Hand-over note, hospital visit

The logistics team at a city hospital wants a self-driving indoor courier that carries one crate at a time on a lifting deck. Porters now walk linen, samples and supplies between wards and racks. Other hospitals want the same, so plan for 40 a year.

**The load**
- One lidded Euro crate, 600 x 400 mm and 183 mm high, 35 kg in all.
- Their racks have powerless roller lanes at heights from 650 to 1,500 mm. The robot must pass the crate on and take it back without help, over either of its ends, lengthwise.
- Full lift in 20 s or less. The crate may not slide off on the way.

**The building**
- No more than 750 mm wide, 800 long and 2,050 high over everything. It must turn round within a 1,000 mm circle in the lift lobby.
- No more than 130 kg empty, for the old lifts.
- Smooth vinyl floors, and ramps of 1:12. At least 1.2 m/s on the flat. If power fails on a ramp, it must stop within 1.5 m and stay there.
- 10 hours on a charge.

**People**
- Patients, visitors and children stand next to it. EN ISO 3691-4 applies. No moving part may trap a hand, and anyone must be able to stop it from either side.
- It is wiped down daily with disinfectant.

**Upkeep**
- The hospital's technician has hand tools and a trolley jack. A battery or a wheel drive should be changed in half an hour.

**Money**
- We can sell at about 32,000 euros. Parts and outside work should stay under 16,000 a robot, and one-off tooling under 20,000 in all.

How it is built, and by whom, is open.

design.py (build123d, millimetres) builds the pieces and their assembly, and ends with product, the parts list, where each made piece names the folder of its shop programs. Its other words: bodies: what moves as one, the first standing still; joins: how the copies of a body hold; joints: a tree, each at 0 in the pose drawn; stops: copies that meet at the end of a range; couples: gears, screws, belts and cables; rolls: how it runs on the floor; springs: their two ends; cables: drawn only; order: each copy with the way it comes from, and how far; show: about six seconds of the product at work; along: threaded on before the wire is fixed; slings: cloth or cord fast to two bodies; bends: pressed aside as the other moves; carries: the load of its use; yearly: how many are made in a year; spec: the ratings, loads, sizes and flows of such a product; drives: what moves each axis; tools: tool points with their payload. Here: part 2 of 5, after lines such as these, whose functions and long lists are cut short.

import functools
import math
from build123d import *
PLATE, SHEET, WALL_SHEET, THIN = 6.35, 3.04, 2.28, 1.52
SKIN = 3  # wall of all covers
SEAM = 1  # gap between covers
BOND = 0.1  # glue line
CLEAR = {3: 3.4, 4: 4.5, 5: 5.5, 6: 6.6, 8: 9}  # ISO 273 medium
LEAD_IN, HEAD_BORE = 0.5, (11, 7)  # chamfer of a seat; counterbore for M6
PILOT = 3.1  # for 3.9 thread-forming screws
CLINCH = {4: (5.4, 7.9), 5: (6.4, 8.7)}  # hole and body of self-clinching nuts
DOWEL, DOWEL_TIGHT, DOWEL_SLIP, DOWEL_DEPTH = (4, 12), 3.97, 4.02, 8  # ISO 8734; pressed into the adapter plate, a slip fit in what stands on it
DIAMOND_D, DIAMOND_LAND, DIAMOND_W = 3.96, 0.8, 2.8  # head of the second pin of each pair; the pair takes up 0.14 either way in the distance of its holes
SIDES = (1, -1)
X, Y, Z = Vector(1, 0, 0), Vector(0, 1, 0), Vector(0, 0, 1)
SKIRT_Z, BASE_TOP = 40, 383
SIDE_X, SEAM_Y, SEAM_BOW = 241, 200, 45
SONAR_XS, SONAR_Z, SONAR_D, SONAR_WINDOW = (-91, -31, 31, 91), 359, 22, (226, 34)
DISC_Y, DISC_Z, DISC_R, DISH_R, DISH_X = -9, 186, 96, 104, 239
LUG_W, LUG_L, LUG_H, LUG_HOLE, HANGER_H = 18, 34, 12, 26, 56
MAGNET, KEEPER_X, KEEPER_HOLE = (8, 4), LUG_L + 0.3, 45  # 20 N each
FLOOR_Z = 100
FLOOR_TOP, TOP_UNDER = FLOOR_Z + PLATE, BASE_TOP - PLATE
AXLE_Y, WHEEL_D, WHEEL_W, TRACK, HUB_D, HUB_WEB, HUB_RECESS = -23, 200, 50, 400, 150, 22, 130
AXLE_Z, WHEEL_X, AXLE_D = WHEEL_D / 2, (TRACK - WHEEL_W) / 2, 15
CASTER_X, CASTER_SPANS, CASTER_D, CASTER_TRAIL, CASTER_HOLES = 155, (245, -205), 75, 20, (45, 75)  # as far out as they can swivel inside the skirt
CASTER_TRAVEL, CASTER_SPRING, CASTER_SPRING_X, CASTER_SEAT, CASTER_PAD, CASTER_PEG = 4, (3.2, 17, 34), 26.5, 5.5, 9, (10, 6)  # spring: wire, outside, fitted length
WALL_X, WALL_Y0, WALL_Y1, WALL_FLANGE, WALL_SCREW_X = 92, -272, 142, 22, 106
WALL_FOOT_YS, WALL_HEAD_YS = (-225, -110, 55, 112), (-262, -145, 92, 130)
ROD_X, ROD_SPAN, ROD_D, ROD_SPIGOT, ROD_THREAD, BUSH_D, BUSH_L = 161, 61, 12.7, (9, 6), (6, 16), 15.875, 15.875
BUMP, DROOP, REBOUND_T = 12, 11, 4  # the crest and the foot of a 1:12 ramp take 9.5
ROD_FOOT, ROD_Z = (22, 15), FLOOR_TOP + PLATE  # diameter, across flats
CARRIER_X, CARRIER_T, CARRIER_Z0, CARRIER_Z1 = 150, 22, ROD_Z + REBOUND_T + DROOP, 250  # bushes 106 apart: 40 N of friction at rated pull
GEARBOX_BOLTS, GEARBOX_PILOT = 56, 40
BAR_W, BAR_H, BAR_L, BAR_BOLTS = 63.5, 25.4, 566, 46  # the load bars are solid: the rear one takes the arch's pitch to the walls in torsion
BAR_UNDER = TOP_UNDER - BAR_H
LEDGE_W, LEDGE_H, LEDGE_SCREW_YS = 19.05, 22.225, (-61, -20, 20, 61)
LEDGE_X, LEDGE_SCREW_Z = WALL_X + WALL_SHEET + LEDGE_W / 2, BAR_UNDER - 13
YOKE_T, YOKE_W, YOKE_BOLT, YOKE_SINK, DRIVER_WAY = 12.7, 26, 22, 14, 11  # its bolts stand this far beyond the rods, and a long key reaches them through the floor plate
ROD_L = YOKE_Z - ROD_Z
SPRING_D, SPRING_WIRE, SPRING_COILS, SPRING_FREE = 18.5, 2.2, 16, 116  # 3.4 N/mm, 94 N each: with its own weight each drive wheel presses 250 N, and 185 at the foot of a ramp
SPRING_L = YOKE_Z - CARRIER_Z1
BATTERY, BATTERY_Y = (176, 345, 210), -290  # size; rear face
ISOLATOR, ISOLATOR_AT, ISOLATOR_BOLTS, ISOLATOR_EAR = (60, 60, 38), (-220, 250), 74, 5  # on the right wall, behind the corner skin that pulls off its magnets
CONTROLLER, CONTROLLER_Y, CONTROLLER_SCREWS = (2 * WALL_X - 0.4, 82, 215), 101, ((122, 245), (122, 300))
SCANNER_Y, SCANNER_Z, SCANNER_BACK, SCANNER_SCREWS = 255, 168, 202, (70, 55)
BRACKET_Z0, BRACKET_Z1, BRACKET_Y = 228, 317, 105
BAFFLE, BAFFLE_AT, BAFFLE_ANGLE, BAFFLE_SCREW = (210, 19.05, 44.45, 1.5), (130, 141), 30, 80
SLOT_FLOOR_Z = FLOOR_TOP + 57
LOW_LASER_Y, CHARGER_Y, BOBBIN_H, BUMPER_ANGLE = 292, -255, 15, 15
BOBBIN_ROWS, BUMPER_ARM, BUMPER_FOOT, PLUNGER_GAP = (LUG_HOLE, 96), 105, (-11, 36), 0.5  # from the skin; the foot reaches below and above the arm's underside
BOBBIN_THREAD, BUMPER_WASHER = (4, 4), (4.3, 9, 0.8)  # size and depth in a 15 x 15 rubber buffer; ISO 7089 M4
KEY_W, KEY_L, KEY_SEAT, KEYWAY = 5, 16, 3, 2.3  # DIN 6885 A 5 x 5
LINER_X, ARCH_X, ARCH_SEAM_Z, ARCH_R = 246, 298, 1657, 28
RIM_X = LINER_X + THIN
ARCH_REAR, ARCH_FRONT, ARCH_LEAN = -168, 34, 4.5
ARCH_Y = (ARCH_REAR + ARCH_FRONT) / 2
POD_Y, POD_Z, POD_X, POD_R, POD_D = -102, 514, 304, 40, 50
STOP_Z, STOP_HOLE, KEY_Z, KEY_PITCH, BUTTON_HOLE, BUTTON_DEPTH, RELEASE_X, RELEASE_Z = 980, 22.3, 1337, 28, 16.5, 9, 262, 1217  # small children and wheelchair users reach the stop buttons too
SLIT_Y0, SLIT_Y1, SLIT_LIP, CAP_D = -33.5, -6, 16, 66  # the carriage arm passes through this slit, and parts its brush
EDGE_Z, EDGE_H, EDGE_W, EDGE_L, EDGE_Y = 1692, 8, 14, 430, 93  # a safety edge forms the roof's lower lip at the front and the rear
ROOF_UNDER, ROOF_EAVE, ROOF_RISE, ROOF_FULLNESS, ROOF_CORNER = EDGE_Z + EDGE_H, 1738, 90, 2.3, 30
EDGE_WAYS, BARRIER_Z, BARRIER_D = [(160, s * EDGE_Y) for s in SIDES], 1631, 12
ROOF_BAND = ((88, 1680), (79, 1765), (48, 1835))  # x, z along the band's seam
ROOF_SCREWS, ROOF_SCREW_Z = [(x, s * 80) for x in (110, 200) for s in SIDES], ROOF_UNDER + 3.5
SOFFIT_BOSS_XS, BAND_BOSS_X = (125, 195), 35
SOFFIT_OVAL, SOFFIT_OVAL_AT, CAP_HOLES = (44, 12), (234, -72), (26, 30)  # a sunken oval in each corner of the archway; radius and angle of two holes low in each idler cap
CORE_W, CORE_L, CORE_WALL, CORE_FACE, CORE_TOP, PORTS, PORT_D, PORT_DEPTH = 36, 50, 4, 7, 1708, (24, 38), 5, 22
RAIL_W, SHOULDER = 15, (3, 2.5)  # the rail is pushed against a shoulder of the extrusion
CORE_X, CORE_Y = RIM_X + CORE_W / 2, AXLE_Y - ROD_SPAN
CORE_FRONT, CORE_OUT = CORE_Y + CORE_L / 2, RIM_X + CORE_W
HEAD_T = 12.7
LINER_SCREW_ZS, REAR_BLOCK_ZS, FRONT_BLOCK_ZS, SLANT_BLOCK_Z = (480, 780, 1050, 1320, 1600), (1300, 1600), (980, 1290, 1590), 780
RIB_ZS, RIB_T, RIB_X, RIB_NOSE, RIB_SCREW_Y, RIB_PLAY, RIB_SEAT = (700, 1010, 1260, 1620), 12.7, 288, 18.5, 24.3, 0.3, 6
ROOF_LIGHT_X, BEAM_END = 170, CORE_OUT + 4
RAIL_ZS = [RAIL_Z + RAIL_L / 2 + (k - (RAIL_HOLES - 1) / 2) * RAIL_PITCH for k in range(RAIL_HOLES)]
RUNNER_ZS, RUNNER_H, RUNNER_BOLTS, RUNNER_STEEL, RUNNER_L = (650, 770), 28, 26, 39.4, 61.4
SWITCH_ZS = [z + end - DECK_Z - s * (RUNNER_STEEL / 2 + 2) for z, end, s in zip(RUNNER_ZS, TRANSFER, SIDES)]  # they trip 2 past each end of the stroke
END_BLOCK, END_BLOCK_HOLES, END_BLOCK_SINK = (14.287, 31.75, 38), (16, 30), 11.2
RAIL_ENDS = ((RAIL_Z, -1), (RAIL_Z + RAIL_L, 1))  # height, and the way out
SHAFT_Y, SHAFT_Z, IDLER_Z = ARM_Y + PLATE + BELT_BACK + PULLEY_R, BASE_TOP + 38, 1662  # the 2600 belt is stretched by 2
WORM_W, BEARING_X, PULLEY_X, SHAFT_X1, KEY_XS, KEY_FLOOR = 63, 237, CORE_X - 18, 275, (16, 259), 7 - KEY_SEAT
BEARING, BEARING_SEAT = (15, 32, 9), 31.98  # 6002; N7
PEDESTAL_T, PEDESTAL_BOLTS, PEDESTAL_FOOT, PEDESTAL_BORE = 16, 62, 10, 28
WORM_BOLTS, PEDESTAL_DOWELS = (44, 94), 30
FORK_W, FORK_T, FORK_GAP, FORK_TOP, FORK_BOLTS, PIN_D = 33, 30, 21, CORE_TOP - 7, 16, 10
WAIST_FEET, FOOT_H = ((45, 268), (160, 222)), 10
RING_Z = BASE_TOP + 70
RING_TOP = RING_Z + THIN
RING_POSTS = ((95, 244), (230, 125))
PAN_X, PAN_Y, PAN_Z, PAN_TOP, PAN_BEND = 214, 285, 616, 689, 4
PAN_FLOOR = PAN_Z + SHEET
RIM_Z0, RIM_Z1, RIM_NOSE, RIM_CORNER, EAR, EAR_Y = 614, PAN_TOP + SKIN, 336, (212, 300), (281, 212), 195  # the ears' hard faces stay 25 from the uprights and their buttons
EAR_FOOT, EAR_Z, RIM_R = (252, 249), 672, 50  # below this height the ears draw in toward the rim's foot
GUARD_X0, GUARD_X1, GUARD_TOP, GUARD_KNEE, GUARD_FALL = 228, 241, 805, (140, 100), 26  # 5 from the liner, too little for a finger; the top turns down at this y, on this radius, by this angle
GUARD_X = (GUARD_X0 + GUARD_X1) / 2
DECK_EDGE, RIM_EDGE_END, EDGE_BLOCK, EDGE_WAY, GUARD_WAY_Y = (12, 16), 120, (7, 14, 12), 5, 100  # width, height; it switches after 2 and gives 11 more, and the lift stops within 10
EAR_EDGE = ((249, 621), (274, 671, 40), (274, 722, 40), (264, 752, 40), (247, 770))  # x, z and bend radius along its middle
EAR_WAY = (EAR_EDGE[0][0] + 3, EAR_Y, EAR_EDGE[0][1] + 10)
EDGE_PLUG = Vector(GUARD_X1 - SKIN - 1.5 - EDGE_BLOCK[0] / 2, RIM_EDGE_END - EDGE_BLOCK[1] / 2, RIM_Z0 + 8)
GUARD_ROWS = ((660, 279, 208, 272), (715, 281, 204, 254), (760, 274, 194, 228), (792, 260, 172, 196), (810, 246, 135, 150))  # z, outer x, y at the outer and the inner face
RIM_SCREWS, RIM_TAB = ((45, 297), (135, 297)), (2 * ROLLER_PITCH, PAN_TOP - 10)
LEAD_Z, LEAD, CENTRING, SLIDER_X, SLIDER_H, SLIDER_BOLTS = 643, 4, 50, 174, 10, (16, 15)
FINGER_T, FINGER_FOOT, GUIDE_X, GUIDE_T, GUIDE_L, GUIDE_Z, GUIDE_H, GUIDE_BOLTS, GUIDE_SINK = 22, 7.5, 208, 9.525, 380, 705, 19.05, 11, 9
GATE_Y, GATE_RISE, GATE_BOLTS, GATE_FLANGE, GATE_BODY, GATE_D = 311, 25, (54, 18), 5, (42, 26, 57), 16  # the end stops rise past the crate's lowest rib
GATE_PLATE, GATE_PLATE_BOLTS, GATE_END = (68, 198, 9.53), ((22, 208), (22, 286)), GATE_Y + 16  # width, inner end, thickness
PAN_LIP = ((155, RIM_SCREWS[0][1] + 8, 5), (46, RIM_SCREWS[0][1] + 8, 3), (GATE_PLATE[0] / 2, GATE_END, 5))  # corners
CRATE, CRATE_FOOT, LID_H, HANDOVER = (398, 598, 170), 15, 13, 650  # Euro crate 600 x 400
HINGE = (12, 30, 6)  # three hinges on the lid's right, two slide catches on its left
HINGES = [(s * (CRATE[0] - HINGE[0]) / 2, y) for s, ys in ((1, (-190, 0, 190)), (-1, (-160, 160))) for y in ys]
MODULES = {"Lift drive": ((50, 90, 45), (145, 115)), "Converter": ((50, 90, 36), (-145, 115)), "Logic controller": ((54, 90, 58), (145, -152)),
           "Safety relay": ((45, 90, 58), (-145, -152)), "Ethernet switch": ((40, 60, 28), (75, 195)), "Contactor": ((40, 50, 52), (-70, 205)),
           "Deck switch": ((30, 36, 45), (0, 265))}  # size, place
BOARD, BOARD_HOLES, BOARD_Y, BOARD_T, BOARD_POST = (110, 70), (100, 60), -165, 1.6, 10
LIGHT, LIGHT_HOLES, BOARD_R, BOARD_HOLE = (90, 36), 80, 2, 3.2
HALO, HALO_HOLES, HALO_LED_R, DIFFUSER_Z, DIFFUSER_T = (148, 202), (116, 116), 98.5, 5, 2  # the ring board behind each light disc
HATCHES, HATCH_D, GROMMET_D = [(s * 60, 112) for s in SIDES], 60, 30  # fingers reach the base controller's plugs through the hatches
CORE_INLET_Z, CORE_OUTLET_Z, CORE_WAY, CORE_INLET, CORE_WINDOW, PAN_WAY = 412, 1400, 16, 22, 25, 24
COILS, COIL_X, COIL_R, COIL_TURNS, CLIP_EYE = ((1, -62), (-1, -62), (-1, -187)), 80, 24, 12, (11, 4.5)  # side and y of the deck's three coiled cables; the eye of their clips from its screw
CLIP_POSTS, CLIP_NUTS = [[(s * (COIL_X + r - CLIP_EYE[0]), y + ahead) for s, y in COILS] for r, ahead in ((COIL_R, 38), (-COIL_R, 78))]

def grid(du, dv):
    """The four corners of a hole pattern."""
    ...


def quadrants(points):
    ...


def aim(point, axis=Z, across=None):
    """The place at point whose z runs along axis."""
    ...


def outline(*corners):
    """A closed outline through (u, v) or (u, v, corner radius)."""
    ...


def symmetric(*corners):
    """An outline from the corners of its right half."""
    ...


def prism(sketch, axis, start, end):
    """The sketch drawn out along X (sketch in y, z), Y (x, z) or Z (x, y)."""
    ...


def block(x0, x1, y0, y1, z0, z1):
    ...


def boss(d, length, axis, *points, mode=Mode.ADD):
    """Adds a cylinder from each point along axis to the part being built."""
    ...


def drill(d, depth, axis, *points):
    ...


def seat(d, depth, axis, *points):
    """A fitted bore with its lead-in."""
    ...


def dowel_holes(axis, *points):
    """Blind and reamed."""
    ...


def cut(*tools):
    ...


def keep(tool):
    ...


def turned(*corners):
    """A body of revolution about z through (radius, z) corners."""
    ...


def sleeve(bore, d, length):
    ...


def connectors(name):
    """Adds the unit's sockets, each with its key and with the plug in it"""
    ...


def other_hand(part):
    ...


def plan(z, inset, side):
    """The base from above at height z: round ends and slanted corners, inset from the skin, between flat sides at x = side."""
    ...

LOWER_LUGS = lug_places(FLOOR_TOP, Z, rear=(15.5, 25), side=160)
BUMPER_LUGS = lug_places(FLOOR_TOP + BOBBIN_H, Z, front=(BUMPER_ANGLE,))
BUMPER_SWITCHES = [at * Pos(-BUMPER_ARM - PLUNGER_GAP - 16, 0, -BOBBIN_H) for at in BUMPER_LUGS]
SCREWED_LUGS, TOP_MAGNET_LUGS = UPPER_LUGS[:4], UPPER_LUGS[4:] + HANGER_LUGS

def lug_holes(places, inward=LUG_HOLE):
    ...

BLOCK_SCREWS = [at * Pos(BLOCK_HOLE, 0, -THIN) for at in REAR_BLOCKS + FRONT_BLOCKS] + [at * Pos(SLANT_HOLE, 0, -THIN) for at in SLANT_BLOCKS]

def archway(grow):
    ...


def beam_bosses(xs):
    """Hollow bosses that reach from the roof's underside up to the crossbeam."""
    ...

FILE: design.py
@functools.cache
def make_soffit_right():
    """Its niche takes the idler's cap; the roof end's front wall closes it."""
    def niche(wall):
        half = CAP_D / 2 + 3.5 + wall
        room = Pos(LINER_X, SHAFT_Y - ARCH_Y + half, IDLER_Z - half) * case(44 + 2 * wall, 4 * half, 2 * half, 12 + wall)
        return room - block(0, 300, ARCH_FRONT - ARCH_Y - SKIN - BOND, 300, 1600, 1800)
    oval = Pos(SOFFIT_OVAL_AT[0], SOFFIT_OVAL_AT[1] - ARCH_Y) * SlotOverall(*SOFFIT_OVAL, rotation=90)
    with BuildPart() as soffit:
        add([archway(SKIN), niche(SKIN)])
        keep(block(ROOF_BAND[0][0] + SEAM, RIM_X - BOND, ARCH_REAR - ARCH_Y, ARCH_FRONT - ARCH_Y, ARCH_SEAM_Z + SEAM, 1800))
        cut(archway(0), niche(0) - block(LINER_X, 300, -200, 200, 1600, 1800))
        drill(CAP_D + 5, 5, X, (LINER_X - 1, SHAFT_Y - ARCH_Y, IDLER_Z))
        cut(prism(oval, Z, 1600, 1800) & archway(1))
        beam_bosses(SOFFIT_BOSS_XS)
        feet, sunk = level(ROOF_SCREWS, ROOF_UNDER), ROOF_SCREW_Z - ROOF_UNDER
        boss(14, sunk + SKIN, Z, *feet)
        drill(8.5, sunk, Z, *feet)
        drill(CLEAR[4], sunk + SKIN, Z, *feet)
        drill(8, SKIN, Z, *level(EDGE_WAYS, ROOF_UNDER))
    return soffit.part


def make_soffit_left():
    return other_hand(make_soffit_right())


def make_safety_edge():
    """Hollow rubber profile that switches after 1 mm and gives 5 more; it sticks on by its foot, z = 0."""
    with BuildPart() as edge:
        add(prism(symmetric((EDGE_W / 2 - 1, -EDGE_H, 5), (EDGE_W / 2, 0)), X, -EDGE_L / 2, EDGE_L / 2))
        cut(prism(symmetric((EDGE_W / 2 - 2, 1 - EDGE_H, 4), (EDGE_W / 2 - 1.5, -1)), X, -EDGE_L / 2, EDGE_L / 2))
    return edge.part


def make_light_barrier():
    """Short M12 x 1 barrel; its lens looks across the archway."""
    return turned((0, -20), (BARRIER_D / 2, -20), (BARRIER_D / 2, 0), (9, 0), (8, 1.5), (4, 1.5), (4, 1), (0, 1))


# ---------------------------------------------------------------- deck surround and crate


def rim_plan(inset, *side):
    """The front of the deck from above: a round nose, a slanted corner, and then these points of its right side."""
    right = [RIM_CORNER, *side, (side[-1][0], -80)]
    with BuildSketch() as shape:
        with BuildLine():
            ThreePointArc((-RIM_CORNER[0], RIM_CORNER[1]), (0, RIM_NOSE), RIM_CORNER)
            Polyline(*right, *[(-x, y) for x, y in right[::-1]])
        make_face()
        fillet(shape.vertices(), RIM_R)
        if inset:
            offset(amount=-inset)
    return shape.sketch


def rim_edge_plan(inset):
    return rim_plan(inset, EAR_FOOT, (GUARD_X1, EAR_Y))


def rim_body(inset):
    foot, full = Plane.XY.offset(RIM_Z0) * rim_plan(inset, EAR_FOOT), Plane.XY.offset(EAR_Z) * rim_plan(inset, EAR)
    with BuildPart() as body:
        extrude(full, amount=RIM_Z1 - inset - EAR_Z, dir=Z)
        fillet(body.edges().group_by(Axis.Z)[-1], 18 - inset)
        loft([foot, full], ruled=True)
    return body.part


def guard_top(end):
    """The top line of a side guard in y and z, from the middle of the deck to y = end."""
    knee, radius = GUARD_KNEE
    return (SEAM / 2, GUARD_TOP), (knee, GUARD_TOP, radius), (end, GUARD_TOP - (end - knee) * math.tan(math.radians(GUARD_FALL)))


@functools.cache
def make_deck_surround_a():
    """The quarter at +x, +y: a rolled rim, and a side guard whose ear wraps the upright."""
    with BuildPart() as guard:
        loft([Plane.XY.offset(z) * outline((GUARD_X0, -10), (x, -10), (x, outer, (x - GUARD_X0) / 2), (GUARD_X0, inner, (x - GUARD_X0) / 8)) for z, x, outer, inner in GUARD_ROWS])
        keep(prism(outline(*guard_top(300), (300, EAR_Z + 1), (SEAM / 2, EAR_Z + 1)), X, 0, 300))
    with BuildPart() as flange:  # carries the rim's safety edge, and is notched round the pan
        add(block(-10, 300, RIM_EDGE_END + SEAM, 400, RIM_Z0 - 1, RIM_Z0 + SKIN))
        cut(prism(rim_edge_plan(DECK_EDGE[0]), Z, 0, 900))
        cut(*[block(-10, x + SEAM, 0, y + SEAM, 0, 900) for x, y, *radius in ((PAN_X, PAN_Y), PAN_LIP[0], (PAN_LIP[1][0], GATE_END))])
    with BuildPart() as surround:
        add(rim_body(0))
        add(guard.part)
        keep(block(SEAM / 2, 300, SEAM / 2, 400, 0, 900))
        cut(block(GUARD_X1, 300, -20, EAR_Y, 0, 900))
        cut(rim_body(SKIN) - block(GUARD_X1 - SKIN, 300, -100, EAR_Y + SKIN, 0, 900) - flange.part)
        cut(prism(outline((-20, 650), (225, 650), (205, 750), (130, 800), (-20, 800)), X, GUARD_X0 + SKIN, GUARD_X1 - SKIN))
        cut(prism(outline((GUARD_X0 + SKIN, 650), (260, 650), (272, 675), (272, 715), (250, 755), (GUARD_X0 + SKIN, 755)), Y, EAR_Y + SKIN, 204))
        cut(block(GUARD_X0 + SKIN, 300, -20, 3 - SLIT_Y0, 0, GUARD_TOP - SKIN))  # the carriage arm passes here
        cut(block(-10, PAN_X - 5, -20, PAN_Y + 5, 0, RIM_Z1 + 1), block(0, GUARD_X0, -20, FINGER_T / 2 + 2, 0, RIM_Z1 + 1))
        for x, y in RIM_SCREWS:
            add(block(x - 9, x + 9, y - 7, 400, PAN_FLOOR, PAN_FLOOR + 5) & rim_body(SKIN / 2))
            drill(CLEAR[4], 5, Z, (x, y, PAN_FLOOR))
            drill(9, 20, -Z, (x, y, RIM_Z1 + 1))
        drill(GATE_D + 3, 20, -Z, (0, GATE_Y, RIM_Z1 + 1))
        y, z = RIM_TAB
        add(block(PAN_X, PAN_X + 12, y - 9, y + 9, z - 7, RIM_Z1 - 1))
        drill(PILOT, 12, X, (PAN_X, y, z))
        drill(EDGE_WAY, 10, -Z, (GUARD_X, GUARD_WAY_Y, GUARD_TOP))
        drill(EDGE_WAY, SKIN, Y, EAR_WAY)
    return surround.part


def make_deck_surround_b():
    return other_hand(make_deck_surround_a())


def bent_line(*corners):
    """An open line through (u, v) or (u, v, bend radius)."""
    with BuildLine() as line:
        FilletPolyline(*[c[:2] for c in corners], radius=[c[2] for c in corners[1:-1]])
    return line.wire()


def switching_edge(path, out, w, h):
    """A hollow rubber profile that stands with its foot on the path."""
    with BuildPart() as edge:
        with BuildSketch(Plane(origin=path @ 0, x_dir=out.cross(path % 0), z_dir=path % 0)):
            add(symmetric((w / 2, 0), (w / 2, h, w / 2 - 1)))
            add(symmetric((w / 2 - 1, 1.5), (w / 2 - 1, h - 1, w / 2 - 2)), mode=Mode.SUBTRACT)
        sweep(path=path)
    return edge.part


def make_rim_edge():
    """Runs under one end of the deck. The edges of ear and guard plug in series into the block at each of its ends."""
    w, l, h = EDGE_BLOCK
    middle = rim_edge_plan(DECK_EDGE[0] / 2) & symmetric((300, RIM_EDGE_END), (300, 400))
    with BuildPart() as edge:
        add(switching_edge(Wire(middle.edges().sort_by(Axis.Y)[1:]), -Z, *DECK_EDGE))
        add([Pos(s * EDGE_PLUG.X, RIM_EDGE_END - l / 2, -h) * case(w, l, 2 * h, 1) for s in SIDES])
    return edge.part


def make_ear_edge_a():
    return switching_edge(Plane.XZ.offset(-EAR_Y) * bent_line(*EAR_EDGE), -Y, *DECK_EDGE)


def make_ear_edge_b():
    return other_hand(make_ear_edge_a())


def make_guard_edge():
    return switching_edge(Plane.YZ * bent_line(*guard_top(EAR_Y)), Z, EDGE_W, EDGE_H)


def make_crate():
    w, l, h = CRATE[0] / 2, CRATE[1] / 2, CRATE[2]
    rounded = lambda inset, r: symmetric((w - inset, inset - l, r), (w - inset, l - inset, r))
    with BuildPart() as crate:
        add(prism(rounded(14, 6), Z, 0, h))
        add([prism(rounded(0, 10), Z, z, z + 4) for z in (CRATE_FOOT, h - 30, h - 4)])
        ribs = [block(x, x + 3, l - 15, l - 1, CRATE_FOOT, h) for x in (w - 24, w - 48)] + [block(w - 15, w - 1, y, y + 3, CRATE_FOOT, h) for y in (l - 24, l - 62)]
        ribs += [block(68, 71, l - 15, l - 1, h - 64, h), block(0, 71, l - 15, l - 1, h - 64, h - 61), block(w - 15, w - 1, 95, 98, h - 30, h)]
        for z in range(CRATE_FOOT + 24, h - 50, 24):
            ribs += [block(w - 48, w - 21, l - 15, l - 1, z, z + 3), block(w - 15, w - 1, l - 62, l - 21, z, z + 3)]
        ribs += [rib.mirror(Plane.YZ) for rib in ribs]
        add(ribs + [rib.mirror(Plane.XZ) for rib in ribs])
        cut(prism(rounded(16.5, 4), Z, 4, h), prism(symmetric((65, h - 59, 6), (65, h - 33, 6)), Y, -l, l))
    return crate.part


def make_crate_lid():
    w, l = CRATE[0] / 2, CRATE[1] / 2
    with BuildPart() as lid:
        add(prism(symmetric((w, -l, 10), (w, l, 10)), Z, 0, LID_H))
        fillet(lid.edges().group_by(Axis.Z)[-1], 3)
        cut(block(14 - w, w - 14, 14 - l, l - 14, LID_H - 4, LID_H), block(6 - w, w - 6, 6 - l, l - 6, 0, LID_H - 6.5))
        cut(*[Pos(x, y, LID_H - HINGE[2]) * case(HINGE[0] + 0.4, HINGE[1] + 0.4, HINGE[2], 0.1) for x, y in HINGES])
        lip = prism(symmetric((45, -9, 60), (95, 0), (95, 6)), Y, l - 2, l + 1.5) - block(-w, w, -l, l + 0.2, -20, 0)  # a finger lifts the lid here
        add([lip, lip.mirror(Plane.XZ)])
    return lid.part


def make_crate_hinge():
    w, l, h = HINGE
    return prism(symmetric((w / 2, 0), (w / 2, h, 2)), Y, -l / 2, l / 2)


# ---------------------------------------------------------------- chassis

ABOUT = Rot(0, 0, 180)
DRIVES = [Pos(0, AXLE_Y, 0) * turn for turn in (Rot(), ABOUT)]  # right, left
RODS = [(x, AXLE_Y + y) for x, y in grid(2 * ROD_X, 2 * ROD_SPAN)]
YOKE_SCREWS, PLATE_SCREWS = [[(x, AXLE_Y + y) for x, y in grid(2 * ROD_X, 2 * (ROD_SPAN + s * YOKE_BOLT))] for s in SIDES]
CASTERS = [(s * CASTER_X, AXLE_Y + span) for s in SIDES for span in CASTER_SPANS]
CASTER_SCREWS = [(x + u, y + v) for x, y in CASTERS for u, v in grid(*CASTER_HOLES)]
WALL_FEET, WALL_HEADS = [[(s * WALL_SCREW_X, y) for s in SIDES for y in ys] for ys in (WALL_FOOT_YS, WALL_HEAD_YS)]
BAFFLES = [Pos(s * BAFFLE_AT[0], BAFFLE_AT[1], SLOT_FLOOR_Z + THIN) * Rot(0, 0, -s * BAFFLE_ANGLE) for s in SIDES]
SLOT_POSTS = [tuple((at * Pos(s * BAFFLE_SCREW, 0, 0)).position)[:2] for at in BAFFLES for s in SIDES]
UNDER_SCREWS = [(s * 42, y) for y in (LOW_LASER_Y, CHARGER_Y) for s in SIDES]
BOBBINS = [point for row in BOBBIN_ROWS for point in lug_holes(BUMPER_LUGS, row)]
FLOOR_WAYS = ((0, 220), (-135, -150))
WALL_WAYS = ((98, 342), (-170, 342))
ISOLATOR_SCREWS = [(ISOLATOR_AT[0] + s * ISOLATOR_BOLTS / 2, ISOLATOR_AT[1]) for s in SIDES]
BAR_SCREW_YS = [a * ROD_SPAN + b * BAR_BOLTS / 2 for a in SIDES for b in SIDES]
BAR_SCREWS = [(s * LEDGE_X, AXLE_Y + y) for s in SIDES for y in BAR_SCREW_YS]
CORE_PORTS = [(s * CORE_X + u, CORE_Y + v) for s in SIDES for u, v in grid(*PORTS)]
PEDESTAL_X = BEARING_X + BEARING[2] - PEDESTAL_T
PEDESTAL_SCREWS = [(x, SHAFT_Y + y) for x, y in grid(2 * PEDESTAL_X + PEDESTAL_T, PEDESTAL_BOLTS)]
WORM_SCREWS = [(x, SHAFT_Y + y) for x, y in grid(*WORM_BOLTS)]
CORE_DOWELS, WORM_DOWELS = [(0, s * (CORE_L - CORE_FACE) / 2) for s in SIDES], [(0, s * WORM_BOLTS[1] / 2) for s in SIDES]
DOWELS = ([(s * CORE_X, CORE_Y + y) for s in SIDES for x, y in CORE_DOWELS] + [(x, SHAFT_Y + y) for x, y in grid(2 * PEDESTAL_X + PEDESTAL_T, PEDESTAL_DOWELS)]
          + [(x, SHAFT_Y + y) for x, y in WORM_DOWELS])
ROUND_PINS, DIAMOND_PINS = DOWELS[::2], DOWELS[1::2]  # the front and the rear pin of each pair
MODULE_SCREWS = [(x, y + s * (size[1] / 2 + 6)) for size, (x, y) in MODULES.values() for s in SIDES]
BOARD_POSTS = [(x, BOARD_Y + y) for x, y in grid(*BOARD_HOLES)]
STRAP, STRAP_HOLE = (31.75, 3.175, 70), (22, 20)  # battery clamp: leg, wall, length; holes from the middle and the corner


def level(points, z):
    return [(x, y, z) for x, y in points]


def make_floor_plate():
    with BuildPart() as plate:
        add(prism(plan(FLOOR_Z, 12, SIDE_X - 6), Z, 0, PLATE))
        bay = symmetric((46.5, WALL_X + 3, 5), (46.5, WHEEL_X - 2, 2), (WHEEL_D / 2 + 6, WHEEL_X - 2, 5), (WHEEL_D / 2 + 6, 260))
        cut(*[at * Rot(0, 0, -90) * prism(bay, Z, 0, PLATE) for at in DRIVES])
        switches = [tuple((at * Pos(0, s * 9, 0)).position)[:2] for at in BUMPER_SWITCHES for s in SIDES]
        strap = [(s * STRAP_HOLE[0], BATTERY_Y - STRAP_HOLE[1]) for s in SIDES]
        for d, points in ((6, CASTER_SCREWS), (5, WALL_FEET + SLOT_POSTS + strap), (4, BOBBINS + lug_holes(LOWER_LUGS, KEEPER_HOLE) + UNDER_SCREWS),
                          (3, switches), (CLEAR[6], RODS), (DRIVER_WAY, YOKE_SCREWS), (GROMMET_D, FLOOR_WAYS)):
            drill(d, PLATE, Z, *level(points, 0))
    return plate.part


def make_adapter_plate():
    with BuildPart() as plate:
        with BuildSketch():
            add(plan(BASE_TOP, 6, SIDE_X - 6))
            add(symmetric((CORE_OUT + 1, CORE_Y - 29, 4), (CORE_OUT + 1, AXLE_Y + ROD_SPAN + BAR_W / 2, 8)))
        extrude(amount=PLATE)
        for d, points in ((CLEAR[6], PLATE_SCREWS + CORE_PORTS + BAR_SCREWS), (CLEAR[5], WALL_HEADS), (CLEAR[4], lug_holes(SCREWED_LUGS)), (HATCH_D, HATCHES), (DOWEL_TIGHT, DOWELS),
                          (6, PEDESTAL_SCREWS + WORM_SCREWS), (4, quadrants(WAIST_FEET + RING_POSTS) + MODULE_SCREWS + lug_holes(TOP_MAGNET_LUGS, KEEPER_HOLE) + CLIP_POSTS), (3, BOARD_POSTS)):
            drill(d, PLATE, Z, *level(points, 0))
    return plate.part


def channel(half, height, t, radius):
    """The section of a sheet bent to a U, with its back on v = 0."""
    return outline((half, height), (half, 0, radius + t), (-half, 0, radius + t), (-half, height), (t - half, height), (t - half, t, radius), (half - t, t, radius), (half - t, height))


def make_wall_right():
    """Beside the battery; its flanges leave room for the drive unit and the load bars."""
    half = (TOP_UNDER - FLOOR_TOP) / 2
    with BuildPart() as wall:
        add(prism(Pos(0, half) * Rot(0, 0, -90) * channel(half, WALL_FLANGE, WALL_SHEET, WALL_SHEET), Y, WALL_Y0, WALL_Y1))
        cut(block(-1, 30, AXLE_Y - 55, AXLE_Y + 55, -1, 8), block(-1, 30, AXLE_Y - 98, AXLE_Y + 98, 2 * half - BAR_H - 3, 2 * half + 1))
        drill(CLEAR[5], WALL_SHEET, X, *[(0, y, z - FLOOR_TOP) for y, z in CONTROLLER_SCREWS])
        drill(CLEAR[6], WALL_SHEET, X, *[(0, AXLE_Y + y, LEDGE_SCREW_Z - FLOOR_TOP) for y in LEDGE_SCREW_YS])
        drill(CLEAR[5], WALL_SHEET, Z, *[(WALL_SCREW_X - WALL_X, y, 0) for y in WALL_FOOT_YS])
        drill(CLINCH[5][0], WALL_SHEET, -Z, *[(WALL_SCREW_X - WALL_X, y, 2 * half) for y in WALL_HEAD_YS])
        drill(GROMMET_D, WALL_SHEET, X, *[(0, y, z - FLOOR_TOP) for y, z in WALL_WAYS])
        drill(CLINCH[5][0], WALL_SHEET, X, *[(0, y, z - FLOOR_TOP) for y, z in ISOLATOR_SCREWS])
    return wall.part


def make_wall_left():
    return other_hand(make_wall_right())


def clinch_nut(d):
    shank, body = CLINCH[d]
    return turned((d / 2, -0.9), (shank / 2, -0.9), (shank / 2, 0), (body / 2, 0), (body / 2, 2), (d / 2, 2))


def make_clinch_nut():
    return clinch_nut(5)


def make_pan_nut():
    return clinch_nut(4)


def make_load_bar():
    with BuildPart() as bar:
        add(block(-BAR_L / 2, BAR_L / 2, -BAR_W / 2, BAR_W / 2, 0, BAR_H))
        drill(6, BAR_H, Z, *level(grid(2 * ROD_X, 2 * YOKE_BOLT), 0))
        drill(CLEAR[6], BAR_H, Z, *level(grid(2 * LEDGE_X, BAR_BOLTS), 0), *[(x, y - CORE_Y, 0) for x, y in CORE_PORTS])
    return bar.part


def make_ledge():
    """Screwed along a wall; both load bars are bolted down on its top, z = 0."""
    half = ROD_SPAN + BAR_W / 2
    with BuildPart() as ledge:
        add(block(-LEDGE_W / 2, LEDGE_W / 2, -half, half, -LEDGE_H, 0))
        drill(6, LEDGE_H, -Z, *[(0, y, 0) for y in BAR_SCREW_YS])
        drill(6, LEDGE_W, X, *[(-LEDGE_W / 2, y, LEDGE_SCREW_Z - BAR_UNDER) for y in LEDGE_SCREW_YS])
    return ledge.part


def make_dowel():
    r, h = DOWEL[0] / 2, DOWEL[1] / 2
    return turned((0, -h), (r - 0.3, -h), (r, 0.6 - h), (r, h - 0.6), (r - 0.3, h), (0, h))


def make_diamond_pin():
    """Pressed in up to its head, z = 0, with its two lands square to the line to its round dowel: it only keeps the piece from turning."""
    r, head, h = DOWEL[0] / 2, DIAMOND_D / 2, DOWEL[1] / 2
    with BuildPart() as pin:
        add(turned((0, -h), (r - 0.3, -h), (r, 0.6 - h), (r, 0), (head, 0), (head, h - 0.6), (head - 0.3, h), (0, h)))
        land = math.sqrt(head ** 2 - (DIAMOND_LAND / 2) ** 2)
        for s in SIDES:
            flank = [(r, s * r), (r, s * DIAMOND_LAND / 2), (land, s * DIAMOND_LAND / 2)]
            cut(prism(outline(*flank, (0, s * DIAMOND_W / 2), *[(-x, y) for x, y in flank[::-1]]), Z, 0, h))
    return pin.part


def make_battery_clamp():
    leg, t, length = STRAP
    with BuildPart() as clamp:
        add(prism(outline((0, 0), (leg, 0), (leg, t), (t, t), (t, leg), (0, leg)), X, -length / 2, length / 2))
        for s in SIDES:
            drill(CLEAR[5], t, Z, (s * STRAP_HOLE[0], STRAP_HOLE[1], 0))
            drill(CLEAR[5], t, Y, (s * STRAP_HOLE[0], 0, STRAP_HOLE[1]))
    return clamp.part


SCANNER_HOLES = [(u, (BRACKET_Z0 + BRACKET_Z1) / 2 + v) for u, v in grid(*SCANNER_SCREWS)]


def make_scanner_bracket():
    half = WALL_X + 2 * WALL_SHEET
    with BuildPart() as bracket:
        add(prism(ABOUT * channel(half, SCANNER_BACK - BRACKET_Y, WALL_SHEET, WALL_SHEET), Z, 0, BRACKET_Z1 - BRACKET_Z0))
        drill(CLEAR[5], 2 * half, X, *[(-half, y - SCANNER_BACK, z - BRACKET_Z0) for y, z in CONTROLLER_SCREWS])
        drill(CLEAR[5], WALL_SHEET, -Y, *[(x, 0, z - BRACKET_Z0) for x, z in SCANNER_HOLES])
    return bracket.part


def make_slot_plate():
    """Floor and ceiling of the laser slot."""
    with BuildPart() as plate:
        with BuildSketch():
            add(plan(SLOT_FLOOR_Z, 8, DISH_X - 11))
            add(symmetric((WALL_SCREW_X, WALL_Y1 + 4), (WALL_SCREW_X, 125), (190, 75), (300, 75), (300, 400)), mode=Mode.INTERSECT)
            add(symmetric((53, SCANNER_BACK - 2, 3), (53, SCANNER_Y + 53, 45)), mode=Mode.SUBTRACT)
        extrude(amount=THIN)
        drill(CLEAR[5], THIN, Z, *level(SLOT_POSTS, 0))
    return plate.part


def make_slot_baffle():
    length, w, h, t = BAFFLE
    with BuildPart() as baffle:
        add(block(-length / 2, length / 2, -w / 2, w / 2, 0, h))
        cut(block(-length, length, t - w / 2, w / 2 - t, t, h - t))
        drill(CLEAR[5], h, Z, *[(s * BAFFLE_SCREW, 0, 0) for s in SIDES])
    return baffle.part


SPIGOT_R = ROD_SPIGOT[0] / 2 - 0.01
ROD_END = ((SPIGOT_R - LEAD_IN, ROD_SPIGOT[1]), (SPIGOT_R, ROD_SPIGOT[1] - LEAD_IN), (SPIGOT_R, 0), (ROD_D / 2 - 0.4, 0), (ROD_D / 2, -1))


def make_guide_rod():
    """Its spigots stand in the reamed holes of its foot and of the yoke."""
    tip = ROD_SPIGOT[1]
    with BuildPart() as rod:
        add(turned((0, -tip), *[(r, -z) for r, z in ROD_END], *[(r, ROD_L + z) for r, z in ROD_END[::-1]], (0, ROD_L + tip)))
        drill(*ROD_THREAD, Z, (0, 0, -tip))
        drill(*ROD_THREAD, -Z, (0, 0, ROD_L + tip))
    return rod.part


def make_rod_foot():
    """Keeps the carrier on its rod while the cassette is out; its flats take a spanner and pass the carrier's ear."""
    d, flats = ROD_FOOT
    with BuildPart() as foot:
        with BuildSketch():
            Circle(d / 2)
            Rectangle(2 * d, flats, mode=Mode.INTERSECT)
        extrude(amount=PLATE)
        drill(ROD_SPIGOT[0], PLATE, Z, (0, 0, 0))
    return foot.part


def make_spring_yoke():
    """Makes one cassette of rods, springs, carrier, gearmotor and wheel; its arms butt on the ledge, which sets the wheel straight.
    With the side skin off, that side jacked up by 25, the motor unplugged and four screws drawn from below, the cassette slides out sideways."""
    half, tip, arm = ROD_SPAN + BAR_W / 2, LEDGE_X + LEDGE_W / 2 - ROD_X, 16
    side = [(-YOKE_W / 2, half - arm, 8), (tip, half - arm, 3), (tip, half, 3), (YOKE_W / 2, half, 5)]
    with BuildPart() as yoke:
        add(prism(outline(*side, *[(x, -y, r) for x, y, r in side[::-1]]), Z, 0, YOKE_T))
        drill(CLEAR[6], YOKE_T, Z, *[(0, s * (ROD_SPAN + YOKE_BOLT), 0) for s in SIDES])
        with Locations(*[(0, s * ROD_SPAN, YOKE_T) for s in SIDES]):
            CounterSinkHole(ROD_SPIGOT[0] / 2, YOKE_SINK / 2, YOKE_T, counter_sink_angle=90)
    return yoke.part


def make_rod_washer():
    return sleeve(6.4, 12, 1.6)

def carrier_outline():
    """About the axle; its ears stop the unit under the floor plate."""
    ear = FLOOR_Z - BUMP - AXLE_Z
    return symmetric((53, -42, 8), (53, ear, 2), (39, ear, 7), (39, CARRIER_Z0 - AXLE_Z, 7), (ROD_SPAN + 14, CARRIER_Z0 - AXLE_Z, 2), (ROD_SPAN + 14, CARRIER_Z1 - AXLE_Z, 2))


def make_drive_carrier():
    with BuildPart() as carrier:
        add(prism(carrier_outline(), Z, 0, CARRIER_T))
        drill(GEARBOX_PILOT, CARRIER_T, Z, (0, 0, 0))
        drill(CLEAR[6], CARRIER_T, Z, *level(grid(GEARBOX_BOLTS, GEARBOX_BOLTS), 0))
        drill(*HEAD_BORE, -Z, *level(grid(GEARBOX_BOLTS, GEARBOX_BOLTS), CARRIER_T))
        for z, way in ((CARRIER_Z0, Y), (CARRIER_Z1, -Y)):
            seat(BUSH_D, (CARRIER_Z1 - CARRIER_Z0) / 2, way, *[(s * ROD_SPAN, z - AXLE_Z, ROD_X - CARRIER_X) for s in SIDES])
    return carrier.part


def make_guide_bush():
    return sleeve(ROD_D + 0.06, BUSH_D + 0.03, BUSH_L)


def make_rebound_washer():
    return sleeve(ROD_D + 0.3, ROD_FOOT[0], REBOUND_T)


def make_suspension_spring():
    return sleeve(SPRING_D - 2 * SPRING_WIRE, SPRING_D, SPRING_L)


HUB_OUTSIDE = ((HUB_D / 2 - 1, 0), (HUB_D / 2, 1), (HUB_D / 2, WHEEL_W - 1), (HUB_D / 2 - 1, WHEEL_W))
HUB_INSIDE = ((HUB_RECESS / 2, WHEEL_W), (HUB_RECESS / 2 - 6, HUB_WEB), (AXLE_D / 2, HUB_WEB), (AXLE_D / 2, LEAD_IN), (AXLE_D / 2 + LEAD_IN, 0))


def make_wheel_hub():
    with BuildPart() as hub:
        add(turned(*HUB_OUTSIDE, *HUB_INSIDE))
        cut(block(0, AXLE_D / 2 + KEYWAY, -KEY_W / 2, KEY_W / 2, 0, HUB_WEB))
    return hub.part


def make_tyre():
    return turned((HUB_D / 2, 0), (WHEEL_D / 2, 0, 10), (WHEEL_D / 2, WHEEL_W, 10), (HUB_D / 2, WHEEL_W))


def key_shape(x, z):
    """A round-ended key along z that lies on x."""
    with BuildSketch() as slot:
        with Locations((0, z)):
            SlotOverall(KEY_L, KEY_W, rotation=90)
    return prism(slot.sketch, X, x, x + KEY_W)


def make_key():
    return key_shape(0, 0)


def make_hub_washer():
    return sleeve(6.4, 24, 2)


def make_wheel_gearmotor():
    """Right-angle gearbox on z = 0; motor, brake and encoder stand up along y."""
    with BuildPart() as unit:
        add(prism(symmetric((37, -37, 8), (37, 62, 8)), Z, -52, 0))
        boss(GEARBOX_PILOT - 0.04, CARRIER_T, Z, (0, 0, 0))
        add(aim((0, 62, -26.5), Y) * turned((0, 0), (25.5, 0), (25.5, 95), (24, 95), (24, 97), (25.5, 97), (25.5, 128), (21, 128), (21, 150, 4), (0, 150)))
        drill(20.1, 60, -Z, (0, 0, CARRIER_T))
        drill(6, 12, -Z, *level(grid(GEARBOX_BOLTS, GEARBOX_BOLTS), 0))
        connectors("Wheel gearmotor")
    return unit.part


def make_wheel_shaft():
    """The gearmotor's output; its shoulder is z = 0."""
    end = HUB_WEB - 0.5
    with BuildPart() as shaft:
        add(turned((0, -62.9), (10, -62.9), (10, 0), (AXLE_D / 2 - 0.01, 0), (AXLE_D / 2 - 0.01, end - 0.5), (AXLE_D / 2 - 0.5, end), (0, end)))
        cut(key_shape(AXLE_D / 2 - KEY_SEAT, HUB_WEB / 2))
        drill(6, 16, -Z, (0, 0, end))
    return shaft.part


CASTER_AXLE = Vector(0, -CASTER_TRAIL, CASTER_D / 2 - FLOOR_Z)


def make_caster_plate():
    with BuildPart() as plate:
        add(prism(symmetric((30, -45, 6), (30, 45, 6)), Z, -2.5, 0))
        add(turned((0, -2.5), (18, -2.5), (23, -6.9), (5, -6.9), (5, -14.1), (7.5, -14.1), (5, -16.5), (0, -16.5)))
        drill(6.3, 3, -Z, *level(grid(*CASTER_HOLES), 0))
    return plate.part


def make_caster_fork():
    """The axle rises in the legs' slots against a spring on each side."""
    y, z = CASTER_AXLE.Y, CASTER_AXLE.Z
    shelf = z + CASTER_SEAT + CASTER_SPRING[2]
    with BuildPart() as fork:
        add(prism(outline((25, -11.5), (25, -21), (y + 8, z - 12, 10), (y - 12, z - 12, 8), (y - 12, -11.5)), X, -17.3, 17.3))
        add(block(-CASTER_SPRING_X - CASTER_PAD, CASTER_SPRING_X + CASTER_PAD, y - CASTER_PAD, y + CASTER_PAD, shelf, shelf + 6))
        boss(*CASTER_PEG, -Z, *[(s * CASTER_SPRING_X, y, shelf) for s in SIDES])
        cut(block(-14, 14, -60, 40, -90, -14))
        add(turned((0, -7), (23, -7), (25, -11.5), (0, -11.5)))
        drill(10.2, 20, -Z, (0, 0, 0))
        with BuildSketch(Plane.YZ):
            with Locations((y, z + CASTER_TRAVEL / 2)):
                SlotOverall(CASTER_TRAVEL + 8, 8.2, rotation=90)
        extrude(amount=CASTER_SPRING_X - CASTER_PAD, both=True, mode=Mode.SUBTRACT)
    return fork.part


def make_caster_axle():
    with BuildPart() as axle:
        boss(8, 2 * CASTER_SPRING_X, X, (-CASTER_SPRING_X, 0, 0))
        add([block(s * CASTER_SPRING_X - CASTER_PAD, s * CASTER_SPRING_X + CASTER_PAD, -CASTER_PAD, CASTER_PAD, -CASTER_SEAT, CASTER_SEAT) for s in SIDES])
        boss(*CASTER_PEG, Z, *[(s * CASTER_SPRING_X, 0, CASTER_SEAT) for s in SIDES])
    return axle.part


def make_caster_spring():
    wire, d, length = CASTER_SPRING
    return sleeve(d - 2 * wire, d, length)


def make_caster_wheel():
    half = [(4.1, 13.8), (9, 13.8), (9, 5), (25, 5), (25, 12.5), (CASTER_D / 2, 12.5, 4)]
    return turned(*half, *[(c[0], -c[1], *c[2:]) for c in half[::-1]])


def case(w, l, h, radius=4):
    return prism(symmetric((w / 2, -l / 2, radius), (w / 2, l / 2, radius)), Z, 0, h)


def make_battery():
    w, l, h = BATTERY
    with BuildPart() as battery:
        add(Pos(0, l / 2, 0) * case(w, l, h, 10))
        cut(block(-45, 45, 0, 22, h - 62, h - 32))  # hand hold
        add(block(-16, 16, 4, 44, h, h + 16))  # keyed two-pole plug, just behind the door
        drill(5, 10, Y, *[(s * STRAP_HOLE[0], 0, STRAP_HOLE[1]) for s in SIDES])
    return battery.part


def make_isolator():
    """Its foot is z = 0; x is up."""
    with BuildPart() as isolator:
        add([case(*ISOLATOR, 8), case(30, ISOLATOR_BOLTS + 14, ISOLATOR_EAR)])
        drill(CLEAR[5], ISOLATOR_EAR, Z, *[(0, s * ISOLATOR_BOLTS / 2, 0) for s in SIDES])
        drill(16.1, 10, -Z, (0, 0, ISOLATOR[2]))
        connectors("Isolator")
    return isolator.part


def make_isolator_knob():
    """A padlock through its grip holds it off."""
    with BuildPart() as knob:
        add([turned((0, -10), (8, -10), (8, 0), (25, 0), (25, 6, 2), (0, 6)), case(44, 12, 24)])
        drill(7, 12, Y, (12, -6, 15))
    return knob.part


CONTROLLER_HOLES = [(s * CONTROLLER[0] / 2, y - CONTROLLER_Y, z - FLOOR_TOP) for s in SIDES for y, z in CONTROLLER_SCREWS]


def make_base_controller():
    w, l, h = CONTROLLER
    with BuildPart() as controller:
        add(case(w, l, h))
        cut(*[block(s * x - 3, s * x + 3, l / 2 - 8, l / 2, 0, h) for x in range(30, 80, 10) for s in SIDES])  # cooling fins
        add(block(-66, 66, -15, 1, h, h + 22))
        connectors("Base controller")
        for hole in CONTROLLER_HOLES:
            drill(5, 10, X * math.copysign(1, -hole[0]), hole)
    return controller.part


def make_safety_laser():
    back = SCANNER_BACK - SCANNER_Y
    with BuildPart() as laser:
        add(prism(symmetric((51, back, 3), (51, 51, 45)), Z, 32, 152))
        drill(5, 10, Y, *[(x, back, z - SCANNER_Z) for x, z in SCANNER_HOLES])
        connectors("Safety laser")
    return laser.part


def make_safety_laser_hood():
    return turned((0, 0), (39, 0, 3), (47, 32), (0, 32))


def eared(w, l, h):
    """A case with a fixing ear at each end."""
    with BuildPart() as unit:
        add([case(w, l, h), case(min(w, 30), l + 24, 2)])
        drill(CLEAR[4], 2, Z, *[(0, s * (l / 2 + 6), 0) for s in SIDES])
    return unit.part


def make_low_laser():
    with BuildPart() as laser:
        add(eared(62, 72, 28))
        add(turned((0, 28), (30, 28), (26, 50), (30, 50), (30, 58, 2), (0, 58)))
        connectors("Low laser")
    return laser.part


def make_charge_contacts():
    with BuildPart() as contacts:
        add(eared(56, 72, 48))
        add([block(-22, 22, s * 20 - 9, s * 20 + 9, 48, 52) for s in SIDES])
        connectors("Charge contacts")
    return contacts.part


def make_bumper_mount():
    with BuildPart() as mount:
        boss(15, BOBBIN_H, Z, (0, 0, 0))
        boss(4, 6, -Z, (0, 0, 0))
        drill(*BOBBIN_THREAD, -Z, (0, 0, BOBBIN_H))
    return mount.part


def make_bumper_washer():
    return sleeve(*BUMPER_WASHER)


def make_bumper_switch():
    with BuildPart() as switch:
        add(case(14, 28, 25, 1))
        boss(5, 9, X, (7, 0, BOBBIN_H + LUG_H / 2))  # pressed in by 3 to 7 when the bumper meets the slot plate or the floor plate
        drill(CLEAR[3], 26, Z, *[(0, s * 9, 0) for s in SIDES])
    return switch.part


def make_sonar():
    return turned((0, -0.6), (8.5, -0.6), (8.5, 0), (SONAR_D / 2, 0, 0.8), (SONAR_D / 2, -18), (0, -18))


def standoff(d, flats, length):
    with BuildPart() as post:
        with BuildSketch():
            RegularPolygon(flats / 2, 6, major_radius=False)
        extrude(amount=length)
        boss(d, 6, -Z, (0, 0, 0))
        drill(d, 2.4 * d, -Z, (0, 0, length))
    return post.part


def make_slot_post():
    return standoff(5, 8, SLOT_FLOOR_Z - FLOOR_TOP)


def make_ring_post():
    return standoff(4, 7, RING_Z - BASE_TOP)


def make_board_post():
    return standoff(3, 5.5, BOARD_POST)


def make_guide_stop():
    return standoff(3, 5.5, SLIDER_H - 1)


def grommet(d, wall, lip, flange):
    r = d / 2
    return turned((r - lip, -flange), (r + lip, -flange), (r + lip, 0), (r, 0), (r, wall), (r + lip, wall), (r + lip, wall + flange), (r - lip, wall + flange))


def make_grommet():
    return grommet(GROMMET_D, PLATE, 3, 2)


def make_hatch_grommet():
    return grommet(HATCH_D, PLATE, 3, 2)


def make_wall_grommet():
    return grommet(GROMMET_D, WALL_SHEET, 2, 1.5)


def make_inlet_grommet():
    return grommet(CORE_INLET, CORE_WALL, 1.2, 1.2)


def make_core_grommet():
    return grommet(CORE_WAY, CORE_WALL, 1.5, 1.2)


def make_pan_grommet():
    return grommet(PAN_WAY, SHEET, 1.5, 1.2)


def make_side_grommet():
    return grommet(CORE_WAY, SHEET, 1.5, 1.2)


def make_cable_clip():
    x, z = CLIP_EYE
    with BuildPart() as clip:
        add(block(-x, 5, -5, 5, 0, 1.5))
        boss(8.5, 10, Y, (-x, -5, z))
        drill(6.1, 10, Y, (-x, -5, z))
        drill(CLEAR[4], 2, Z, (0, 0, 0))
    return clip.part


def module(name):
    w, l, h = MODULES[name][0]
    with BuildPart() as unit:
        add(eared(w, l, h))
        cut(*[block(-w, w, s * l / 2 - 10, s * l / 2 + 10, h - 6, h) for s in SIDES])
        connectors(name)
    return unit.part


def make_lift_drive():
    return module("Lift drive")


def make_converter():
    return module("Converter")


def make_logic_controller():
    return module("Logic controller")


def make_safety_relay():
    return module("Safety relay")


def make_ethernet_switch():
    return module("Ethernet switch")


def make_contactor():
    return module("Contactor")


def make_deck_switch():
    return module("Deck switch")


def make_interface_board():
    with BuildPart() as board:
        add(case(*BOARD, BOARD_T, BOARD_R))
        drill(BOARD_HOLE, BOARD_T, Z, *level(grid(*BOARD_HOLES), 0))
    return board.part


def make_ring_board():
    with BuildPart() as board:
        add(sleeve(*HALO, BOARD_T))
        drill(BOARD_HOLE, BOARD_T, Z, *level(grid(*HALO_HOLES), 0))
    return board.part


def make_light_board():
    with BuildPart() as board:
        add(case(*LIGHT, BOARD_T, BOARD_R))
        drill(BOARD_HOLE, BOARD_T, Z, *[(s * LIGHT_HOLES / 2, 0, 0) for s in SIDES])
    return board.part


# ---------------------------------------------------------------- arch frame

POD_SCREWS = [(CORE_Y - 6, POD_Z + s * 30) for s in SIDES]
SWITCH_SCREW_YS = (CORE_Y - 6, CORE_Y + 6)
RIB_SCREWS = [(y, z) for z in RIB_ZS for y in SWITCH_SCREW_YS]
END_SCREW_ZS = [z + way * hole for z, way in RAIL_ENDS for hole in END_BLOCK_HOLES]


def profile_void():
    """The hollow of the arch's extrusion, between its four screw ports and its two thick faces."""
    x, y, notch_x, notch_y = CORE_W / 2 - CORE_WALL, CORE_L / 2, PORTS[0] / 2 - 6, PORTS[1] / 2 - 6
    return symmetric((notch_x, CORE_FACE - y, 1), (notch_x, -notch_y, 3), (x, -notch_y, 1), (x, notch_y, 1), (notch_x, notch_y, 3), (notch_x, y - CORE_FACE, 1))


def profile_outline():
    x, y, edge = CORE_W / 2, CORE_L / 2, RAIL_W / 2
    return outline((x, -y, 1), (x, y, 1), (edge + SHOULDER[0], y), (edge + SHOULDER[0], y + SHOULDER[1]), (edge, y + SHOULDER[1]), (edge, y), (-x, y, 1), (-x, -y, 1))


def profile(length):
    with BuildPart() as bar:
        add(prism(profile_outline(), Z, 0, length))
        cut(prism(profile_void(), Z, 0, length))
        drill(PORT_D, length, Z, *level(grid(*PORTS), 0))
    return bar.part


@functools.cache
def make_core_right():
    length, x = CORE_TOP - BASE_TOP, CORE_W / 2
    with BuildPart() as core:
        add(profile(length))
        drill(6, PORT_DEPTH, Z, *level(grid(*PORTS), 0), *level(grid(*PORTS), length - PORT_DEPTH))
        drill(4, CORE_FACE, -Y, *[(0, CORE_L / 2, z - BASE_TOP) for z in RAIL_ZS])
        drill(5, CORE_FACE, -Y, *[(0, CORE_L / 2, z - BASE_TOP) for z in END_SCREW_ZS])
        dowel_holes(Z, *level(CORE_DOWELS, 0))
        drill(BARRIER_D, CORE_WALL, X, (-x, 0, BARRIER_Z - BASE_TOP))
        drill(4, CORE_WALL, X, *[(-x, 0, z - BASE_TOP) for z in LINER_SCREW_ZS])
        drill(CORE_INLET, CORE_WALL, X, (-x, 0, CORE_INLET_Z - BASE_TOP))
        drill(4, CORE_WALL, -X, *[(x, y - CORE_Y, z - BASE_TOP) for y, z in POD_SCREWS + RIB_SCREWS])
        drill(3, CORE_WALL, -X, *[(x, y - CORE_Y, z - BASE_TOP) for y in SWITCH_SCREW_YS for z in (*SWITCH_ZS, RUNNER_ZS[0])])
        drill(CORE_WINDOW, CORE_WALL, -X, *[(x, 0, z - BASE_TOP) for z in (STOP_Z, CORE_OUTLET_Z)])  # the plugs of stop button and screen, and their slack
        drill(CORE_WAY, CORE_WALL, -X, *[(x, 0, z - BASE_TOP) for z in (POD_Z, SWITCH_ZS[0] + 30, RELEASE_Z + 20, SWITCH_ZS[1] - 30)])
    return core.part


def make_core_left():
    return other_hand(make_core_right())


def make_crossbeam():
    """The same extrusion; its +x face lies on top."""
    x = CORE_W / 2
    with BuildPart() as beam:
        add(Pos(0, 0, -BEAM_END) * profile(2 * BEAM_END))
        drill(CLEAR[6], CORE_W, X, *[(-x, v - CORE_Y, u) for u, v in CORE_PORTS])
        for s in SIDES:
            drill(CORE_WAY, CORE_W, X, (-x, 0, s * CORE_X))
            drill(4, CORE_WALL, X, *[(-x, 0, s * u) for u in (BAND_BOSS_X, *SOFFIT_BOSS_XS)])
            drill(3, CORE_WALL, -X, *[(x, 0, s * ROOF_LIGHT_X + k * LIGHT_HOLES / 2) for k in SIDES])
    return beam.part


def make_head_plate():
    reach = SHAFT_Y - CORE_Y
    with BuildPart() as plate:
        add(prism(symmetric((CORE_W / 2, -CORE_L / 2, 2), (CORE_W / 2, reach + 17, 6)), Z, 0, HEAD_T))
        drill(CLEAR[6], HEAD_T, Z, *level(grid(*PORTS), 0), *[(0, reach + s * FORK_BOLTS / 2, 0) for s in SIDES])
        drill(CORE_WAY + 4, HEAD_T, Z, (0, 0, 0))
    return plate.part


def liner_holes(front):
    return [(0, at.position.Y, at.position.Z) for at in BLOCK_SCREWS if at.position.X > 0 and (at.position.Y > SLIT_Y1) == front]


def make_rear_liner():
    with BuildPart() as liner:
        add(block(0, THIN, ARCH_REAR, SLIT_Y0, RING_TOP, ARCH_SEAM_Z))
        drill(CAP_D + 5, THIN, X, (0, SHAFT_Y, IDLER_Z))
        drill(CLEAR[4], THIN, X, *liner_holes(False), *[(0, CORE_Y, z) for z in LINER_SCREW_ZS])
        drill(BARRIER_D + 1, THIN, X, (0, CORE_Y, BARRIER_Z))
    return liner.part
